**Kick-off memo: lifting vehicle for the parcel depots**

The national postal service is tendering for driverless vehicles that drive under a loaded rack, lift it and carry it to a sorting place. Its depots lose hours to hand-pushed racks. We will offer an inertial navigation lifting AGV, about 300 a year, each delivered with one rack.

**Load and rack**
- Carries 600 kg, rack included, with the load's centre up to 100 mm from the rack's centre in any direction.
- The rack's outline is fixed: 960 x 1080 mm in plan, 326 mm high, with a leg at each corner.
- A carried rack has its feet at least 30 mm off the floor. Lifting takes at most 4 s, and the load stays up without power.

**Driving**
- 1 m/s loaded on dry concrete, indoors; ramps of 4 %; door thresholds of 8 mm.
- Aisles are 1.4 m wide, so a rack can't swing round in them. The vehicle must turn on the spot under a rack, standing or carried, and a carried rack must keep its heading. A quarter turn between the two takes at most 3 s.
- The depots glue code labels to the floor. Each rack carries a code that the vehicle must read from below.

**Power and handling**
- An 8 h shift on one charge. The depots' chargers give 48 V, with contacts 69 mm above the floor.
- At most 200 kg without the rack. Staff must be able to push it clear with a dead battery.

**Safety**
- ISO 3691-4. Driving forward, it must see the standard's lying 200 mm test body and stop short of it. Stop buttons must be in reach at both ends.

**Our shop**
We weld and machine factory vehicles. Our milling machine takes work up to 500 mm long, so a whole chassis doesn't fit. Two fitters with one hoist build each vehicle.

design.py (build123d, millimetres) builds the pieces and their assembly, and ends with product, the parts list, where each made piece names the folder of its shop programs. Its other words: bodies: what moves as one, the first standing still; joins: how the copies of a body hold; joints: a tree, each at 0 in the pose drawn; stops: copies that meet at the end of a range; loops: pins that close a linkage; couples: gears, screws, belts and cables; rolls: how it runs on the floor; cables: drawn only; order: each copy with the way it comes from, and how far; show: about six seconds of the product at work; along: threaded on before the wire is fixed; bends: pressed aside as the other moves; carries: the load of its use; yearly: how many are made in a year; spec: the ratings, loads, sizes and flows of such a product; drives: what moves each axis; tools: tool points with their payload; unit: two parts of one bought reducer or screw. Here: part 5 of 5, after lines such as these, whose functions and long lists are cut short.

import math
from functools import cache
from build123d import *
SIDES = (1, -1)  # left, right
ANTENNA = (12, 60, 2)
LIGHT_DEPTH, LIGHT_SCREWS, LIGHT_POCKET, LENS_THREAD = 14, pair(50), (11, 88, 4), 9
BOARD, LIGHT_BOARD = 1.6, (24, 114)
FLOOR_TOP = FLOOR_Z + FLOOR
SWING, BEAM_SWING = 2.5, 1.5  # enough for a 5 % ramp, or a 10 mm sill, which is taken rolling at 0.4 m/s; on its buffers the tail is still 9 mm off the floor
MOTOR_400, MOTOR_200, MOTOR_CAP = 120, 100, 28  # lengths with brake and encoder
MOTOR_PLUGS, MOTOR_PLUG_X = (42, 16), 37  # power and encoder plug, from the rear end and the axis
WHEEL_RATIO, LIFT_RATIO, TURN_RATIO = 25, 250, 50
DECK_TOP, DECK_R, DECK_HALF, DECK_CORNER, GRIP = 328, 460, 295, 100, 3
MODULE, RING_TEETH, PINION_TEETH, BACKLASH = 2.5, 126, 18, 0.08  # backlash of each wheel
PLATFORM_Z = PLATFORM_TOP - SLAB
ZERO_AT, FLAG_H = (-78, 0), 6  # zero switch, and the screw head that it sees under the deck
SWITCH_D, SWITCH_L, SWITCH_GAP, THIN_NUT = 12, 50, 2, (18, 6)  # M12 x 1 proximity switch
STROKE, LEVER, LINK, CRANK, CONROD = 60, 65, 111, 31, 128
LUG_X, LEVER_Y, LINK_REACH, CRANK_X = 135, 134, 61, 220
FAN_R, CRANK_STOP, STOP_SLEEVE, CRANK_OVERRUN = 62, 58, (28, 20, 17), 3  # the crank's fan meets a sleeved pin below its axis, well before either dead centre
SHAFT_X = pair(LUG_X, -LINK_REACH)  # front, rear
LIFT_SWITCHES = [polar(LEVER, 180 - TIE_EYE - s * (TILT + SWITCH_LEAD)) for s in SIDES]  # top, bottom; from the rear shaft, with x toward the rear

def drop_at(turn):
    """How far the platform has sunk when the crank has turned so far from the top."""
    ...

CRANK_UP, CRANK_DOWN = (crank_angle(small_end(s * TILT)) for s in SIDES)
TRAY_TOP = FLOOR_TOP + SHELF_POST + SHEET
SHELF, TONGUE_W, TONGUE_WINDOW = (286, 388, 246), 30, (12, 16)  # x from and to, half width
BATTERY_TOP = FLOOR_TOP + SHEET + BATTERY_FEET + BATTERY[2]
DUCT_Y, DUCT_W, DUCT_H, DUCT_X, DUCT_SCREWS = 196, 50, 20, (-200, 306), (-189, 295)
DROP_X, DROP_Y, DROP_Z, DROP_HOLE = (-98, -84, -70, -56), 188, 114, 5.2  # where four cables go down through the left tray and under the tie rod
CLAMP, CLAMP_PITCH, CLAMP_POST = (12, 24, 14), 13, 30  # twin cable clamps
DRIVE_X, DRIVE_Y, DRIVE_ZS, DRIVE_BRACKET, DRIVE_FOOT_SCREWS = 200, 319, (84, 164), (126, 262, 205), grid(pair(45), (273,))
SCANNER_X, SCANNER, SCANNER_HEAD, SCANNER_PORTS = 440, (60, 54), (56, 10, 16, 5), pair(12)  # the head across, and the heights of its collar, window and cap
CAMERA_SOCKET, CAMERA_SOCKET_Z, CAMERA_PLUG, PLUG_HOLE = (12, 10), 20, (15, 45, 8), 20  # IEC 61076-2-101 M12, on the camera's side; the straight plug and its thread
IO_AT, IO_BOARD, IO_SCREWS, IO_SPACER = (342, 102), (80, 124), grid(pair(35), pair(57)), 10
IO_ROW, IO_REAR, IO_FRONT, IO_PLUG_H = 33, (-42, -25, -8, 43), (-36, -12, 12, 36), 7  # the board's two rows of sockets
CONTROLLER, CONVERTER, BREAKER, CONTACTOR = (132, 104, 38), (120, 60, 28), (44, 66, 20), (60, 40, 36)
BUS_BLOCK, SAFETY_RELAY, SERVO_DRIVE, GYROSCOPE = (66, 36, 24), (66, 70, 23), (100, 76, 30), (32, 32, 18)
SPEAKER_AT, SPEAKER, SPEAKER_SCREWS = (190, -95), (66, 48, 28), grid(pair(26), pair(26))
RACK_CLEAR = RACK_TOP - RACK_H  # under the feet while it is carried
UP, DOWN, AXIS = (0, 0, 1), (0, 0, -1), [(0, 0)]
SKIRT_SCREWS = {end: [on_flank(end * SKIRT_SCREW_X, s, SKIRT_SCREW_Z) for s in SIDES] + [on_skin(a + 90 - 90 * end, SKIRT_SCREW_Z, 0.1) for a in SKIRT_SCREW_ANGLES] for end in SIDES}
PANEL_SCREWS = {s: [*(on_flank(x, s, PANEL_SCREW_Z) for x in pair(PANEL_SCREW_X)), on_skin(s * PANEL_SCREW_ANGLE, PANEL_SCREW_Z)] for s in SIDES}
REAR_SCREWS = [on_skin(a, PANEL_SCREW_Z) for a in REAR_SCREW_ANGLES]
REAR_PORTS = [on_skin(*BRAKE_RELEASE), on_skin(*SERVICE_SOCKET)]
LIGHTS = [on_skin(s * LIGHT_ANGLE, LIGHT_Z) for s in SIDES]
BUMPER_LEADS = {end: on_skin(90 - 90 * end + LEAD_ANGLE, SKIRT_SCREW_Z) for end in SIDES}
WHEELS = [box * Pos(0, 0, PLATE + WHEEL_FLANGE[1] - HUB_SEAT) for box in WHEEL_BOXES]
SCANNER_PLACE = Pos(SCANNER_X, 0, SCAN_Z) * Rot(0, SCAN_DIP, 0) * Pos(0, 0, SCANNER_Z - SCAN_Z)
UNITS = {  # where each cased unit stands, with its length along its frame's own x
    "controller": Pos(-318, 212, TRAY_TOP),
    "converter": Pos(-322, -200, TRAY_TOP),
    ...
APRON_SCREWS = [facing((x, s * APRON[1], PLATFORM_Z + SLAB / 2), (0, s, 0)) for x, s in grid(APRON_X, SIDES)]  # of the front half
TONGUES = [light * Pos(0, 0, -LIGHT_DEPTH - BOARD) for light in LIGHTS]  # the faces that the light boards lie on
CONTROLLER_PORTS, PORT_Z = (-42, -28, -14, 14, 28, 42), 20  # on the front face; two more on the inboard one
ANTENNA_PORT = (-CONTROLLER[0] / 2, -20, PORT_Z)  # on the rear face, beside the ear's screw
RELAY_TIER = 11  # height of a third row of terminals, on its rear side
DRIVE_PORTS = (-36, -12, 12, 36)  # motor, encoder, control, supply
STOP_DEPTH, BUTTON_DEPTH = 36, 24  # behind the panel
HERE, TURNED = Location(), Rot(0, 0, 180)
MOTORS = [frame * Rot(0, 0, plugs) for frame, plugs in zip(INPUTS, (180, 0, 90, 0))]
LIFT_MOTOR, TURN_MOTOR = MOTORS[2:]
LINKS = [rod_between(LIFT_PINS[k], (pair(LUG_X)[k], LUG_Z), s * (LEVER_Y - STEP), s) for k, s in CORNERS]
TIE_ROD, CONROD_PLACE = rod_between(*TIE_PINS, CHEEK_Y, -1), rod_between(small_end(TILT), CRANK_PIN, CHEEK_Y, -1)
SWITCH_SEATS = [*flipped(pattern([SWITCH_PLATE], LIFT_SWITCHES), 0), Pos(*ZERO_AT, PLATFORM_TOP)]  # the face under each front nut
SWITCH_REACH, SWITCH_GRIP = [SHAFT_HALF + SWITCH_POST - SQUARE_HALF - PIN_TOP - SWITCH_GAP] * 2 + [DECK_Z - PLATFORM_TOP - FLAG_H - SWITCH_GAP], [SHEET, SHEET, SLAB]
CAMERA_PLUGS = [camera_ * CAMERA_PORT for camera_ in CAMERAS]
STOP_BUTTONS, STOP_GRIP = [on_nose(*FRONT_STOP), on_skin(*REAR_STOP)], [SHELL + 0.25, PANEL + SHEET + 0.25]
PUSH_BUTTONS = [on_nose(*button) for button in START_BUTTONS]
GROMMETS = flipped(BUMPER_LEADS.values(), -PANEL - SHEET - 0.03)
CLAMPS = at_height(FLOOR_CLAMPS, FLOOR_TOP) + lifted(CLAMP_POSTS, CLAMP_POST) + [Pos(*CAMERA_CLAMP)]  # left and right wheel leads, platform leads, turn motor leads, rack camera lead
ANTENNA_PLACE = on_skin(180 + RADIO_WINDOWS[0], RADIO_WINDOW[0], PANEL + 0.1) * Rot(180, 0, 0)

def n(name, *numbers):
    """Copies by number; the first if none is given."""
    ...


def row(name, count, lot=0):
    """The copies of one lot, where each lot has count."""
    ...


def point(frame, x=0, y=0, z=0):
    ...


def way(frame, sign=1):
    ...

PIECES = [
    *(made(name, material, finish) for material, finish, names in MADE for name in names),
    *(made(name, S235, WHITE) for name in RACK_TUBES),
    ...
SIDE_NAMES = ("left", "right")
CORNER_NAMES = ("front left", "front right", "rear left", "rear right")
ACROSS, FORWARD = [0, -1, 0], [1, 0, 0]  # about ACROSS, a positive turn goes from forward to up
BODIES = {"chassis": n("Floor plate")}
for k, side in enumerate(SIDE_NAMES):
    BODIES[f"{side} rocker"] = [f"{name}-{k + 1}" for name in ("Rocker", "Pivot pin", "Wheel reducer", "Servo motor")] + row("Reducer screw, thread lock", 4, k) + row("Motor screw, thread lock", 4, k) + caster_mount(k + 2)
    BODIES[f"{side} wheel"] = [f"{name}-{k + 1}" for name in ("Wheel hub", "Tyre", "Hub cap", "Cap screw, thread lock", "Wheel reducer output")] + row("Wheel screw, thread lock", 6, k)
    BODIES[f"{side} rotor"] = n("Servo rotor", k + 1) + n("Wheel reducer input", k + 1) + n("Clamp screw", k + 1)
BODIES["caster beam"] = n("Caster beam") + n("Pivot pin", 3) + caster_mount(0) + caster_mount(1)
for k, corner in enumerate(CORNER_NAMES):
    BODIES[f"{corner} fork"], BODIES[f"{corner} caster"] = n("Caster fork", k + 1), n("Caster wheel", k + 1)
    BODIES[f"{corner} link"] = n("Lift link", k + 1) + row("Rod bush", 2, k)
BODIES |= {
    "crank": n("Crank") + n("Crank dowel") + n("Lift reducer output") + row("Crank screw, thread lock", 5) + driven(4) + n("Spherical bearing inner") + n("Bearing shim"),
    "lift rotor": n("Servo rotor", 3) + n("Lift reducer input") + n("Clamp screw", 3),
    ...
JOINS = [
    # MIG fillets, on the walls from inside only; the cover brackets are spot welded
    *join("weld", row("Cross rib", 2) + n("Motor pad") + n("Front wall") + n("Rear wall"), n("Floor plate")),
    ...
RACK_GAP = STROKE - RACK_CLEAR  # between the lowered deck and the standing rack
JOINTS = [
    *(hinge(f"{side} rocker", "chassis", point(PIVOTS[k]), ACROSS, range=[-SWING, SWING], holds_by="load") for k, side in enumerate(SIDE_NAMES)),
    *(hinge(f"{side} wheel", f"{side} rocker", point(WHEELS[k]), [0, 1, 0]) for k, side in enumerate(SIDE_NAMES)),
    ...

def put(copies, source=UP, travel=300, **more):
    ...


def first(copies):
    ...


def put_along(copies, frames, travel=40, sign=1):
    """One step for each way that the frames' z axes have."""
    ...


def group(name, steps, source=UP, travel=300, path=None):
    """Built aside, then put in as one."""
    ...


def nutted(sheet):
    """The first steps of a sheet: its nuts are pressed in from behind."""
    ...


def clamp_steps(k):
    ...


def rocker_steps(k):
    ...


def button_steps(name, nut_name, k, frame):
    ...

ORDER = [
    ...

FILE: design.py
    put(n("Slewing ring inner") + n("Slewing ring outer")), put(row("Ring screw, thread lock", 8)),
    put(n("Pinion")), put(n("Pinion washer")), put(n("Pinion screw, thread lock")),
    *rocker_steps(0), *rocker_steps(1), put(row("Wheel guard", 2)), put(row("Guard screw, thread lock", 4)),
    *(step for k in (0, 1) for step in [
        *group(f"{SIDE_NAMES[k]} wheel", [first(n("Wheel hub", k + 1)), {"put": n("Tyre", k + 1), "in_place": "poured"}], way(WHEELS[k]), 100),
        *put_along(row("Wheel screw, thread lock", 6, k), [WHEELS[k]], 80), *put_along(n("Hub cap", k + 1), [WHEELS[k]], 80), *put_along(n("Cap screw, thread lock", k + 1), [WHEELS[k]], 80)]),
    *group("scanner", [first(n("Scanner bracket")), put(n("Laser scanner")), put(row("Scanner screw, nylon patch", 4), DOWN, 110)]), put(row("Scanner bracket screw, thread lock", 4)),
    put(row("Shelf post", 8) + row("Nose post", 2)),
    put(n("Front skirt"), FORWARD, 450), put(n("Rear skirt"), (-1, 0, 0), 450), *put_along(row("Skirt screw, nylon patch", 14), SKIRT_SCREWS[1] + SKIRT_SCREWS[-1]),
    *put_along(row("Grommet", 2), GROMMETS, 15), put(n("Bumper edge", 1), FORWARD, 450), put(n("Bumper edge", 2), (-1, 0, 0), 450),
    *group("front shelf", [
        *nutted("Front shelf-1"), put(row("Board nut", 4), DOWN, 10), *put_along(row("Light board", 2), LIGHTS), *put_along(row("Light lens", 2), LIGHTS),
        *put_along(row("Light screw, nylon patch", 4), [light for light in LIGHTS for _ in LIGHT_SCREWS], 30, -1), put(row("Board spacer", 4))]),
    put(row("Shelf screw, thread lock", 4)), put(n("Contactor") + n("Bus block") + n("Safety relay") + n("IO board")), put(n("Unit screw, nylon patch", *range(11, 17)) + row("Board screw, nylon patch", 4)),
    *group("battery tray", [*nutted("Battery tray-1"), put(row("Strap nut", 2), DOWN, 10)]), put(row("Battery tray screw, thread lock", 4) + row("Shelf screw, thread lock", 4, 1)),
    put(n("Controller") + n("Converter") + n("Main breaker") + n("Fuse holder")), put(n("Unit screw, nylon patch", *range(3, 11))),
    *group("cable trays", [
        *nutted("Harness plate-1"), *group("left tray", nutted("Cable tray-1")), *group("right tray", nutted("Power tray-1")), put(row("Cable tray screw, thread lock", 2))]),
    put(n("Cable tray screw, thread lock", 3, 4, 5) + n("Clamp post", 2)), *clamp_steps(3),
    {"put": n("Tray grommet"), "path": [[0, 0, 30], [0, 20, 0], [0, 0, 300]]}, {"put": row("Tray tie", 4) + n("Harness tie"), "in_place": "tied"},
    put(n("Apron", 1), FORWARD, 240), put(n("Apron", 2), (-1, 0, 0), 240), *put_along(row("Apron screw, thread lock", 8), [half * at for half in (HERE, TURNED) for at in APRON_SCREWS]),
    *group("nose", [first(n("Nose cover")), *button_steps("Emergency stop button", "Stop button nut", 1, STOP_BUTTONS[0]),
                    *(step for k in (1, 2) for step in button_steps("Push button", "Push button nut", k, PUSH_BUTTONS[k - 1]))]),
    put(row("Nose washer", 2)), put(row("Nose screw, nylon patch", 2)),
    *group("rear cover", [first(n("Rear cover")), *put_along(n("Antenna"), [ANTENNA_PLACE])], (-1, 0, 0), 120), put(n("Left panel") + n("Front panel", 1), (0, 1, 0), 80), put(n("Right panel") + n("Front panel", 2), ACROSS, 80),
    *put_along(row("Panel screw, nylon patch", 10), PANEL_SCREWS[1] + PANEL_SCREWS[-1] + REAR_SCREWS),
    *button_steps("Emergency stop button", "Stop button nut", 2, STOP_BUTTONS[1]), *button_steps("Push button", "Push button nut", 3, REAR_PORTS[0]),
    *put_along(n("Service socket"), REAR_PORTS[1:], 45), *put_along(n("Push button nut", 4), REAR_PORTS[1:], 36, -1),
    put(n("Battery")), *group("strap", [first(n("Battery strap")), put(n("Strap pad"), DOWN, 60)]), put(row("Strap screw, thread lock", 2)),
    *group("hatch", [first(n("Hatch")), put(row("Hatch magnet", 4), (0, 1, 0), 20)], ACROSS, 80),
    put(n("Cover frame")), put(row("Frame screw, nylon patch", 4)),
    *group("front cover", [first(n("Top cover")), put(n("Slot roof"), DOWN, 40)]), put(n("Top cover", 2)), put(row("Cover screw, nylon patch", 8)),
    *group("deck", [first(n("Deck")), put(n("Zero flag screw, thread lock"), DOWN, 30), put(n("Deck window") + row("Deck pad", 2) + row("Locating strip", 2)), put(row("Strip screw, thread lock", 4))]),
    put(row("Deck screw, thread lock", 8)),
    *group("rack", [
        first(row("Rack middle bar", 2)), put(n("Rack bearer", 3, 4)), put(row("Rack outer bar", 4) + row("Rack rail", 2)), put(row("Rack bearer", 2)),
        put(row("Rack leg", 4), DOWN, 80), put(row("Rack leg cap", 4)), put(n("Rack gusset", 1, 3, 5, 7)), put(n("Rack gusset", 2, 4, 6, 8)),
        put(row("Rack foot plate", 4), DOWN, 40), put(row("Rack foot", 4), DOWN, 40), put(n("Rack code plate"))], travel=400),
]


def run(body, d, *corners):
    """A cable's points along straight legs, with bends of a little over three diameters' radius."""
    corners = [Vector(corner) for corner in corners]
    ways = [(b - a).normalized() for a, b in zip(corners, corners[1:])]
    points = [(corners[0], ways[0])]
    for corner, before, after in zip(corners[1:], ways, ways[1:]):
        reach = 3.2 * d * math.tan(math.radians(before.get_angle(after)) / 2)
        points += [(corner - before * reach, before), (corner + after * reach, after)]
    points.append((corners[-1], ways[-1]))
    return [[body, [round(v, 2) for v in at], [round(v, 3) for v in along]] for at, along in points]


def cable(d, finish, *runs):
    """Each run is a body and the corners on it; between two runs the cable hangs free."""
    return {"d": d, "finish": finish, "through": [at for body, *corners in runs for at in run(body, d, *corners)]}


def fixed(d, finish, *corners):
    return cable(d, finish, ("chassis", *corners))


def drive_port(side, level, port, dx=0, dz=0):
    """Level 0 is the wheel's drive; level 1 turns the deck on the left and lifts on the right."""
    return DRIVE_X + DRIVE_PORTS[port] + dx, side * (DRIVE_Y - SERVO_DRIVE[2] - 4), DRIVE_ZS[level] + dz


def controller_port(k):
    """The port and the straight lead out of it."""
    return [point(UNITS["controller"], CONTROLLER[0] / 2 + x, CONTROLLER_PORTS[k], PORT_Z) for x in (4, 16)]


def io_plug(x, y, z):
    """Down from z into a socket of the I/O board."""
    return [(IO_AT[0] + x, IO_AT[1] + y, top) for top in (z, TRAY_TOP + IO_SPACER + BOARD + IO_PLUG_H)]


def lane(k, level, *xs):
    """Corners in the left cable tray, which holds two layers of seven cables."""
    return [(x, DUCT_Y + 6.2 * (k - 3), TRAY_TOP + 8 + 6.2 * level) for x in xs]


def over(k, x, z=204):
    """The corner above a lane where a cable crosses the tray's wall."""
    return x, lane(k, 0, x)[0][1], z


def to_io_board(k, socket, x, z):
    """From a lower lane to a socket of the rear row."""
    return [*lane(k, 0, x - 70), over(k, x, z), (x, IO_AT[1] + IO_REAR[socket], z), *io_plug(-IO_ROW, IO_REAR[socket], z)]


def drop(k):
    """Down through the grommet of the left tray, and in between the cheek and the tie rod."""
    return [(DROP_X[k], DROP_Y, TRAY_TOP + DUCT_H + 12 * (k % 3)), (DROP_X[k], DROP_Y, DROP_Z), (DROP_X[k], 110, DROP_Z)]


def switch_lead(k, y, x, lane_number, turn, terminal):
    """From an end switch of the lift up past the left tray, along it, and at x = turn across to the safety relay."""
    end = tail(SWITCH_SEATS[k], SWITCH_L - SWITCH_REACH[k])[0]
    across_ = [(x, y, end[2])] if k == 0 else []
    return fixed(3, SAFETY, end, (end[0], y, end[2]), *across_, (x, y, 200), over(lane_number, x, 200), *lane(lane_number, 0, x + 45, turn - 70),
                 over(lane_number, turn, 223), (turn, terminal, 223), (312, terminal, 223), (312, terminal, RELAY_Z + 5))


def scanner_port(k):
    """The port and the straight lead out of it."""
    return [point(SCANNER_PLACE, x, SCANNER_PORTS[k], 20) for x in (-SCANNER[0] / 2 - 6, RISER_X - SCANNER_X)]


def clamped(k, side, *xs):
    """Corners on the line through one side of a cable clamp."""
    return [point(CLAMPS[k], x, side * CLAMP_PITCH / 2, CLAMP[2] / 2) for x in xs]


def tied(x, d, *ys):
    """Corners on the harness plate."""
    return [(x, y, TRAY_TOP + d / 2 + 0.1) for y in ys]


def tail(frame, *depths):
    return [point(frame, z=-depth) for depth in depths]


def wheel_lead(k, port, d, finish):
    """From a plug of a wheel motor to its drive, with a rolling loop for the rocker's swing."""
    s, (x, _, z) = SIDES[k], point(MOTORS[k], MOTOR_PLUG_X - 3, 0, MOTOR_PLUGS[port] - MOTOR_400)
    end, (start, y, low) = drive_port(s, 0, port), clamped(k, s * (2 * port - 1), -CLAMP[0] / 2)[0]
    return cable(d, finish, (f"{SIDE_NAMES[k]} rocker", (x, s * 224, z), (x, y, z), (140, y, z)), ("chassis", (start, y, low), (end[0], y, low), (end[0], y, end[2]), end))


def turn_lead(port, d, finish, k):
    """From a plug of the turn motor to its drive, with a loop for the lift's stroke."""
    x, y, z = point(TURN_MOTOR, MOTOR_PLUG_X - 3, 0, MOTOR_PLUGS[port] - MOTOR_200)
    end, (held, side, high) = drive_port(1, 1, port), clamped(3, 2 * port - 1, 24)[0]
    return cable(d, finish, ("platform", (x, y - 3, z + 13), (x, y + 7, z + 25), (x, y + 22, z + 25)),
                 ("chassis", (x, 165, high), (x, side, high), (held, side, high), *lane(k, 1, -90, end[0] - 60), over(k, end[0]), (end[0], 255, 204), (end[0], 255, end[2]), end))


POWER, MOTOR, ENCODER, DATA, SAFETY, SIGNAL = "#d2601a rubber", "#d2601a rubber", "#2f7d3a rubber", "#4a3f8f rubber", "#d8c020 rubber", "black rubber"
PLUG_Z, TERMINAL_Z, BUS_Z, RELAY_Z, RISER_X = BATTERY_TOP + 8, TRAY_TOP + 42, TRAY_TOP + 27, TRAY_TOP + 28, SHELF[1] - 1
LOOP_Z, LOW_TIER_Z = PLATFORM_Z - CLAMP_POST - CLAMP[2] / 2, TRAY_TOP + RELAY_TIER
PLUG_ENDS = [point(plug, z=CAMERA_PLUG[1] - CAMERA_PLUG[2]) for plug in CAMERA_PLUGS]
RELAY_SOCKET, CAN_SOCKET, SPEAKER_SOCKET, ZERO_SOCKET = range(4)  # in the I/O board's rear row

# Supply rails
#   48 V: battery, 30 Ah, to the 40 A main breaker (2 x 6 mm2); the charging contacts feed the battery's own switch, 30 A (2 x 6 mm2)
#   48 V logic: breaker, 5 A fuse, converter (2 x 1 mm2)
#   48 V drives: breaker, contactor with precharge, bus block, then a 25 A fuse and 2 x 2.5 mm2 to each drive; 25 A lasting, 60 A for 2 s in all
#   each pair of thin-wall cores is drawn as one cable; its minus core runs past fuse and contactor
#   24 V, 6 A: converter to the controller, which feeds cameras and gyroscope, and to the safety relay, whose fused terminals feed
#     scanner, I/O board and the drives' logic and brakes (2.5 A); so CAN and encoders live on while the contactor is open
#   3.3 V, 1 A: made on the I/O board, behind its 1.1 A fuse
# Motors, each with a motor and brake cable (thin-wall cores, 3 x 1.5 + 2 x 0.5 mm2, 10 A lasting, 30 A peak) and an encoder cable; each drive switches its brake
#   left wheel: lower left drive; right wheel: lower right drive; deck turn: upper left drive; lift: upper right drive
#   one CANopen line runs from the controller through all four drives; between them its cable also carries what the safety relay sends to the lift's drive:
#     24 V, ramp stop, brake release, and the torque-off pair of lift and deck turn
#   each wheel drive has a cable of its own to the relay, with its encoder output and the wheels' torque-off pair
# Sensors
#   floor camera, rack camera, gyroscope, scanner data, battery management, antenna: a cable each to the controller
#   deck zero switch, start and reset button: inputs of the I/O board, which is on the controller's second CAN line
#   light bars and speaker: outputs of the I/O board
#   each pin-out on that board has a plug of its own: JST XH with 5 poles for the relay, 4 for CAN, 3 for the zero switch and 2 for an output; JST PH for a button
# Stop circuit, in the programmable safety relay
#   safe inputs, 13 of 16: two each for the stop buttons, the scanner, the lift's top switch, its bottom switch and brake release, and one for reset
#   edge inputs: one for each bumper; encoder inputs: one for each wheel drive, by which it watches speed and direction
#   safe outputs, 11 of 12: two torque-off pairs, ramp stop, brake release, contactor, and two complementary pairs that pick the scanner's field
#   signal outputs, 3 of 4, to the I/O board: armed, lift low, lift high, in one five-core lead with the board's 24 V
#   fields: long or short by the wheels' speed; 900 wide, to pass between a rack's legs, only while the bottom switch is on, and else 1300 wide,
#     ahead of the carried rack's legs too; between the two switches the wheels stand
#   scanner: the drives ramp down at 0.8 m/s2 and stay on, and go on 2 s after the field is clear; loaded, that takes a friction of 0.26, and 0.44 down 5 %
#     from 1 m/s it is 0.78 m with the reaction time, and at most 1.42 m on wheels that skid downhill at 0.4; the long field is 1.7 m
#   stop button or bumper: the same ramp, then after 1.5 s torque-off and contactor drop, and the brakes close at rest; the reset button arms it again
#   while the bottom switch is off it bars automatic reversing, since a carried rack's legs stand outside the bumper; turning on the spot stays free
#   backward, where only the bumper guards, it allows 0.1 m/s: 2 mm to switch, 3 mm in 30 ms and 6.3 mm of ramp lie within the edge's 13 mm
#   while reset is held, the wheels alone get torque, to creep away from a pressed bumper; lift and deck stay off and braked
#   with a rack it gathers speed at 0.4 m/s2, so that one filled on its rear half leaves the front casters on the floor
#   while the rear button is held, both wheel brakes are open, for pushing; with a dead battery the service socket beside it takes the 24 V
CABLES = [
    # battery and power switching
    fixed(9, POWER, (-472, 0, FLOOR_TOP + 62), (-472, 0, PLUG_Z), (-434, 0, PLUG_Z)),
    fixed(9, POWER, (-306, -75, PLUG_Z), (-306, -248, PLUG_Z), (-262, -248, 204), (-235, -248, 203)),
    fixed(9, POWER, (-195, -248, 203), (-165, -248, 203), (-95, -210, 203), (-30, -210, 187), (280, -210, 187), (330, -216, TERMINAL_Z), (355, -216, TERMINAL_Z)),
    fixed(9, POWER, (362, -173, TERMINAL_Z), (362, -155, TERMINAL_Z), (349, -112, BUS_Z + 7.5)),
    fixed(4, POWER, (-204, -235, 203), (-218, -213, 198)),
    fixed(4, POWER, (-235.5, -208, 197), (-258, -218, 194)),
    *(fixed(6, POWER, (325, y, BUS_Z), (x, y, BUS_Z), *([(x, -45, BUS_Z), *tied(x, 6, 10, 100), (x, 155, BUS_Z)] if s > 0 else []), (x, s * 258, BUS_Z), (x, s * 258, DRIVE_ZS[level]), *([] if level else [(drive_port(s, 0, 3)[0], s * 258, DRIVE_ZS[0])]), drive_port(s, level, 3))
      for s, level, x, y in ((1, 0, 275.5, -82), (1, 1, 243, -94), (-1, 1, 236, -112), (-1, 0, 277, -124))),
    fixed(5, SIGNAL, (-302, -166, 194), (-302, -148, 194), (-282, -120, 227), (-282, 118, 227), (-288, 140, 205), (-288, 156, 205)),
    fixed(5, SIGNAL, (-258, -182, 194), (-235, -182, 194), (-190, -188, 186), (200, -188, 186), (266, -188, 214), (266, -36, 214), (290, -36, RELAY_Z), (306, -36, RELAY_Z)),
    # motors and encoders
    *(wheel_lead(k, port, d, finish) for k in (0, 1) for port, d, finish in ((0, 6, MOTOR), (1, 5, ENCODER))),
    turn_lead(0, 6, MOTOR, 3), turn_lead(1, 5, ENCODER, 4),
    fixed(6, MOTOR, (207, -95, 146), (drive_port(-1, 1, 0)[0], -95, DRIVE_ZS[1]), drive_port(-1, 1, 0)),
    fixed(5, ENCODER, (CRANK_X, -121, 153), (CRANK_X, -121, 170), (188, -200, 170), (188, -255, DRIVE_ZS[1]), drive_port(-1, 1, 1)),
    # CAN
    fixed(4, DATA, *controller_port(5), (-190, 236, 203), over(6, -130), *lane(6, 1, -70, 160), over(6, 218), (218, 268, 204), (218, 268, 78), drive_port(1, 0, 2, 6, -6)),
    *(fixed(4.5, DATA, drive_port(s, 0, 2, -6, 6), (206, s * 270, 90), (206, s * 270, 158), drive_port(s, 1, 2, -6, -6)) for s in SIDES),
    fixed(4.5, DATA, drive_port(1, 1, 2, -6, 6), (206, 262, 170), (206, 262, 222), (236, 190, 222), *tied(236, 4.5, 110, -60), (230, -190, 222), (206, -262, 222), (206, -262, 170), drive_port(-1, 1, 2, -6, 6)),
    fixed(4, DATA, *controller_port(4), (-195, 224, 210), over(5, -150, 210), *lane(5, 0, -100), *to_io_board(5, CAN_SOCKET, 283, 217)),
    fixed(4, DATA, (-308, 156, 205), (-308, 138, 205), (-306, 118, PLUG_Z), (-306, 75, PLUG_Z)),
    # navigation
    fixed(2, SIGNAL, *tail(ANTENNA_PLACE, -ANTENNA[2], -32), (-460, 120, 214), (-420, 192, 214), (-410, 192, 197), point(UNITS["controller"], ANTENNA_PORT[0] - 6, *ANTENNA_PORT[1:])),
    fixed(5, DATA, *controller_port(1), *lane(1, 1, -200, -140), *drop(0), (DROP_X[0], *PLUG_ENDS[0][1:]), PLUG_ENDS[0]),
    fixed(4, DATA, *controller_port(2), *lane(2, 1, -200, -137), *drop(1), (-84, 50, 140), (-42, 0, 165), point(UNITS["gyroscope"], z=GYROSCOPE[2] + 4)),
    fixed(5, DATA, *controller_port(0), *lane(0, 1, -200, -130), *drop(2), (DROP_X[2], 84, DROP_Z), (-14, 42, 130), *clamped(4, -1, -50, 56), (92, *PLUG_ENDS[1][1:]), PLUG_ENDS[1]),
    fixed(5, DATA, *controller_port(3), *lane(6, 0, -205, 230), over(6, 272, 232), (272, 12, 232), (RISER_X, 12, 232), *scanner_port(0)[::-1]),
    # stop circuit
    fixed(4.5, SAFETY, *scanner_port(1), (RISER_X + 3, -12, RELAY_Z), (374, -12, RELAY_Z)),
    fixed(4, SAFETY, *tail(STOP_BUTTONS[0], STOP_DEPTH, 84), (RISER_X, -36, 154), (RISER_X, -36, RELAY_Z), (374, -36, RELAY_Z)),
    fixed(4, SAFETY, *tail(STOP_BUTTONS[1], STOP_DEPTH, 74), (-300, 150, 190), (-250, 152, 185), *lane(0, 0, -215, 170), over(0, 252, 212), (252, 150, 212), *tied(252, 4, 100, 50), (252, 4, RELAY_Z), (306, 4, RELAY_Z)),
    fixed(3, SAFETY, *tail(BUMPER_LEADS[1], 0, 100), (RISER_X, 0, 100), (RISER_X, 0, RELAY_Z), (374, 0, RELAY_Z)),
    fixed(3, SAFETY, *tail(BUMPER_LEADS[-1], 0, 32), (-458, -135, 190), (-400, -157, 187), (-270, -157, 183), (-215, -178, 184), (190, -178, 184), (256, -178, 220), (256, -24, 220), (290, -24, RELAY_Z), (306, -24, RELAY_Z)),
    fixed(3, SAFETY, (312, -36, RELAY_Z + 5), (312, -36, 226), (312, -198, 226), (312, -198, 203), (339, -198, 203)),
    fixed(4.5, SAFETY, (306, -12, RELAY_Z), (250, -12, RELAY_Z), (250, -70, 226), (250, -230, 226), (218, -262, 226), (218, -262, 170), drive_port(-1, 1, 2, 6, 6)),
    fixed(3, SAFETY, *tail(PUSH_BUTTONS[1], BUTTON_DEPTH, 70), (RISER_X, -24, 158), (RISER_X, -24, RELAY_Z), (374, -24, RELAY_Z)),
    fixed(5, SAFETY, drive_port(1, 0, 2, 6, 6), (225, 268, 90), (225, 268, 222), (261, 165, 222), *tied(261, 5, 105, 44), (261, 12, LOW_TIER_Z), (297, 12, LOW_TIER_Z)),
    fixed(5, SAFETY, drive_port(-1, 0, 2, 6, 6), (225, -268, 90), (225, -268, 232), (312, -22, 232), (312, -22, RELAY_Z + 5)),
    fixed(3, SAFETY, *tail(REAR_PORTS[0], BUTTON_DEPTH, 44), (-402, -164, 181), (-270, -164, 181), (-215, -196, 185), (155, -196, 185), (272, -196, 220), (272, 13, 220), (290, 13, RELAY_Z), (306, 13, RELAY_Z)),
    fixed(3, SAFETY, *tail(REAR_PORTS[1], BUTTON_DEPTH, 40), *(point(REAR_PORTS[0], 4, 0, -depth) for depth in (40, BUTTON_DEPTH))),
    # I/O board
    fixed(4.5, SIGNAL, (312, 14, RELAY_Z + 5), (312, 14, 225), *io_plug(-IO_ROW, IO_REAR[RELAY_SOCKET], 225)),
    fixed(3, SIGNAL, (SPEAKER_AT[0] + 17, SPEAKER_AT[1], 56), (283, SPEAKER_AT[1], 56), (283, SPEAKER_AT[1], 168), (283, 94, 168), (283, 94, 208), *io_plug(-IO_ROW, IO_REAR[SPEAKER_SOCKET], 208)),
    switch_lead(0, 240, -157, 3, 286.5, -9), switch_lead(1, 229, SHAFT_X[1] - LIFT_SWITCHES[1][0], 4, 290, 2),
    cable(3, SIGNAL, ("platform", *tail(SWITCH_SEATS[2], SWITCH_L - SWITCH_REACH[2]), (*ZERO_AT, LOOP_Z), *clamped(2, -1, 10)),
          ("chassis", *drop(3)[::-1], *lane(2, 0, -20), *to_io_board(2, ZERO_SOCKET, 289, 211))),
    *(fixed(3, SIGNAL, *tail(button, BUTTON_DEPTH, 100 + dx), (397 - dx, y, 164), (RISER_X, y, 182), (RISER_X, y, z), *io_plug(IO_ROW, socket, z))
      for button, socket, dx, y, z in zip(PUSH_BUTTONS, IO_FRONT, (0, 4), (22, 30), (212, 218))),
    *(fixed(3, SIGNAL, *tail(tongue, 8, 19), (380, s * 263, 156), (328, s * 270, 160), (328, s * 270, 238), (328, IO_AT[1] + socket, 238), *io_plug(IO_ROW, socket, 238))
      for tongue, s, socket in zip(TONGUES, SIDES, IO_FRONT[:1:-1])),
]

LOWERING = [(CRANK_DOWN - CRANK_UP) * k / 12 for k in range(7, 13)]
SET_DOWN = [{"move": {"lift crank": turn, "rack": min(RACK_GAP, max(0, drop_at(turn) - RACK_CLEAR))}, "seconds": 0.1, "steady": True} for turn in LOWERING]
product = {
    "name": "Inertial navigation lifting AGV",
    "yearly": 300,
    "pieces": {name: words for piece in PIECES for name, words in piece.items()},
    "bodies": BODIES,
    "joins": JOINS,
    "joints": JOINTS,
    "stops": [
        *({"joint": f"{side} rocker", "at": -s * SWING, "between": [f"Rocker-{k + 1}", buffer]} for k, side in enumerate(SIDE_NAMES) for s, buffer in zip(SIDES, row("Swing buffer", 2, k))),
        *({"joint": "caster beam", "at": -s * BEAM_SWING, "between": ["Caster beam-1", buffer]} for s, buffer in zip(SIDES, row("Beam buffer", 2))),
        {"joint": "lift", "at": 0, "between": ["Stop ring-1", "Guide bush-1"]},
        {"joint": "lift", "at": -STROKE, "between": ["Guide rod-1", "Rubber buffer-1"]},
        *({"joint": "lift crank", "at": at, "between": ["Crank-1", "Stop sleeve-1"]} for at in (CRANK_OVERRUN, CRANK_DOWN - CRANK_UP - CRANK_OVERRUN)),
    ],
    "bends": [[buffer, "Caster beam-1"] for buffer in row("Beam buffer", 2)],
    "loops": [
        {"between": ["connecting rod", "front shaft"], "at": point(CONROD_PLACE), "axis": ACROSS},
        {"between": ["tie rod", "rear shaft"], "at": point(TIE_ROD, 2 * LUG_X), "axis": ACROSS},
        *({"between": [f"{corner} link", "platform"], "at": point(link, LINK), "axis": ACROSS} for corner, link in zip(CORNER_NAMES, LINKS)),
    ],
    "couples": [
        *({"follows": f"{side} rotor", "drive": f"{side} wheel", "ratio": s * WHEEL_RATIO, "between": [f"Wheel reducer input-{k}", f"Wheel reducer output-{k}"], "unit": True} for k, side, s in zip((1, 2), SIDE_NAMES, SIDES)),
        {"follows": "lift rotor", "drive": "lift crank", "ratio": LIFT_RATIO, "between": ["Lift reducer input-1", "Lift reducer output-1"], "unit": True},
        {"follows": "pinion", "drive": "deck turn", "ratio": -RING_TEETH / PINION_TEETH, "between": ["Pinion-1", "Slewing ring outer-1"]},
        {"follows": "turn rotor", "drive": "pinion", "ratio": TURN_RATIO, "between": ["Turn reducer input-1", "Turn reducer output-1"], "unit": True},
    ],
    "drives": [  # lift and deck turn are held under their motors' peak by the current limit, for the reducers' sake; the wheels are held to 1 m/s
        *({"joint": f"{side} wheel", "by": [f"Servo motor-{k}", f"Servo rotor-{k}"], "rated": 29, "peak": 87, "speed": 637, "brake": True} for k, side in zip((1, 2), SIDE_NAMES)),
        {"joint": "lift crank", "by": ["Servo motor-3", "Servo rotor-3"], "rated": 260, "peak": 480, "speed": 72, "brake": True},
        {"joint": "deck turn", "by": ["Turn motor-1", "Turn rotor-1"], "rated": 150, "peak": 350, "speed": 51, "brake": True},
    ],
    "tools": [{"on": "Deck-1", "at": [0, 0, DECK_TOP], "payload_kg": 600}],
    "rolls": {"along": FORWARD, "wheels": [[f"{side} wheel", f"Tyre-{k}"] for k, side in zip((1, 2), SIDE_NAMES)] + [[f"{corner} caster", f"Caster wheel-{k + 1}"] for k, corner in enumerate(CORNER_NAMES)]},
    "carries": [{"on": n("Deck"), "newtons": 5900}],
    "cables": CABLES,
    "order": ORDER,
    "show": [
        {"light": True, "seconds": 0.2},
        {"move": {"roll": 500}, "seconds": 1.3},
        {"move": {"deck turn": 90}, "seconds": 1.6},
        {**SET_DOWN[0], "seconds": 0.8},
        *SET_DOWN[1:],
        {**SET_DOWN[-1], "seconds": 0.3},
        *SET_DOWN[-2::-1],
        {"move": {"lift crank": 0}, "seconds": 0.8, "steady": True},
    ],
    "spec": {"grams": 195000, "volts": 48, "watts": 140, "run_hours": 8},
}
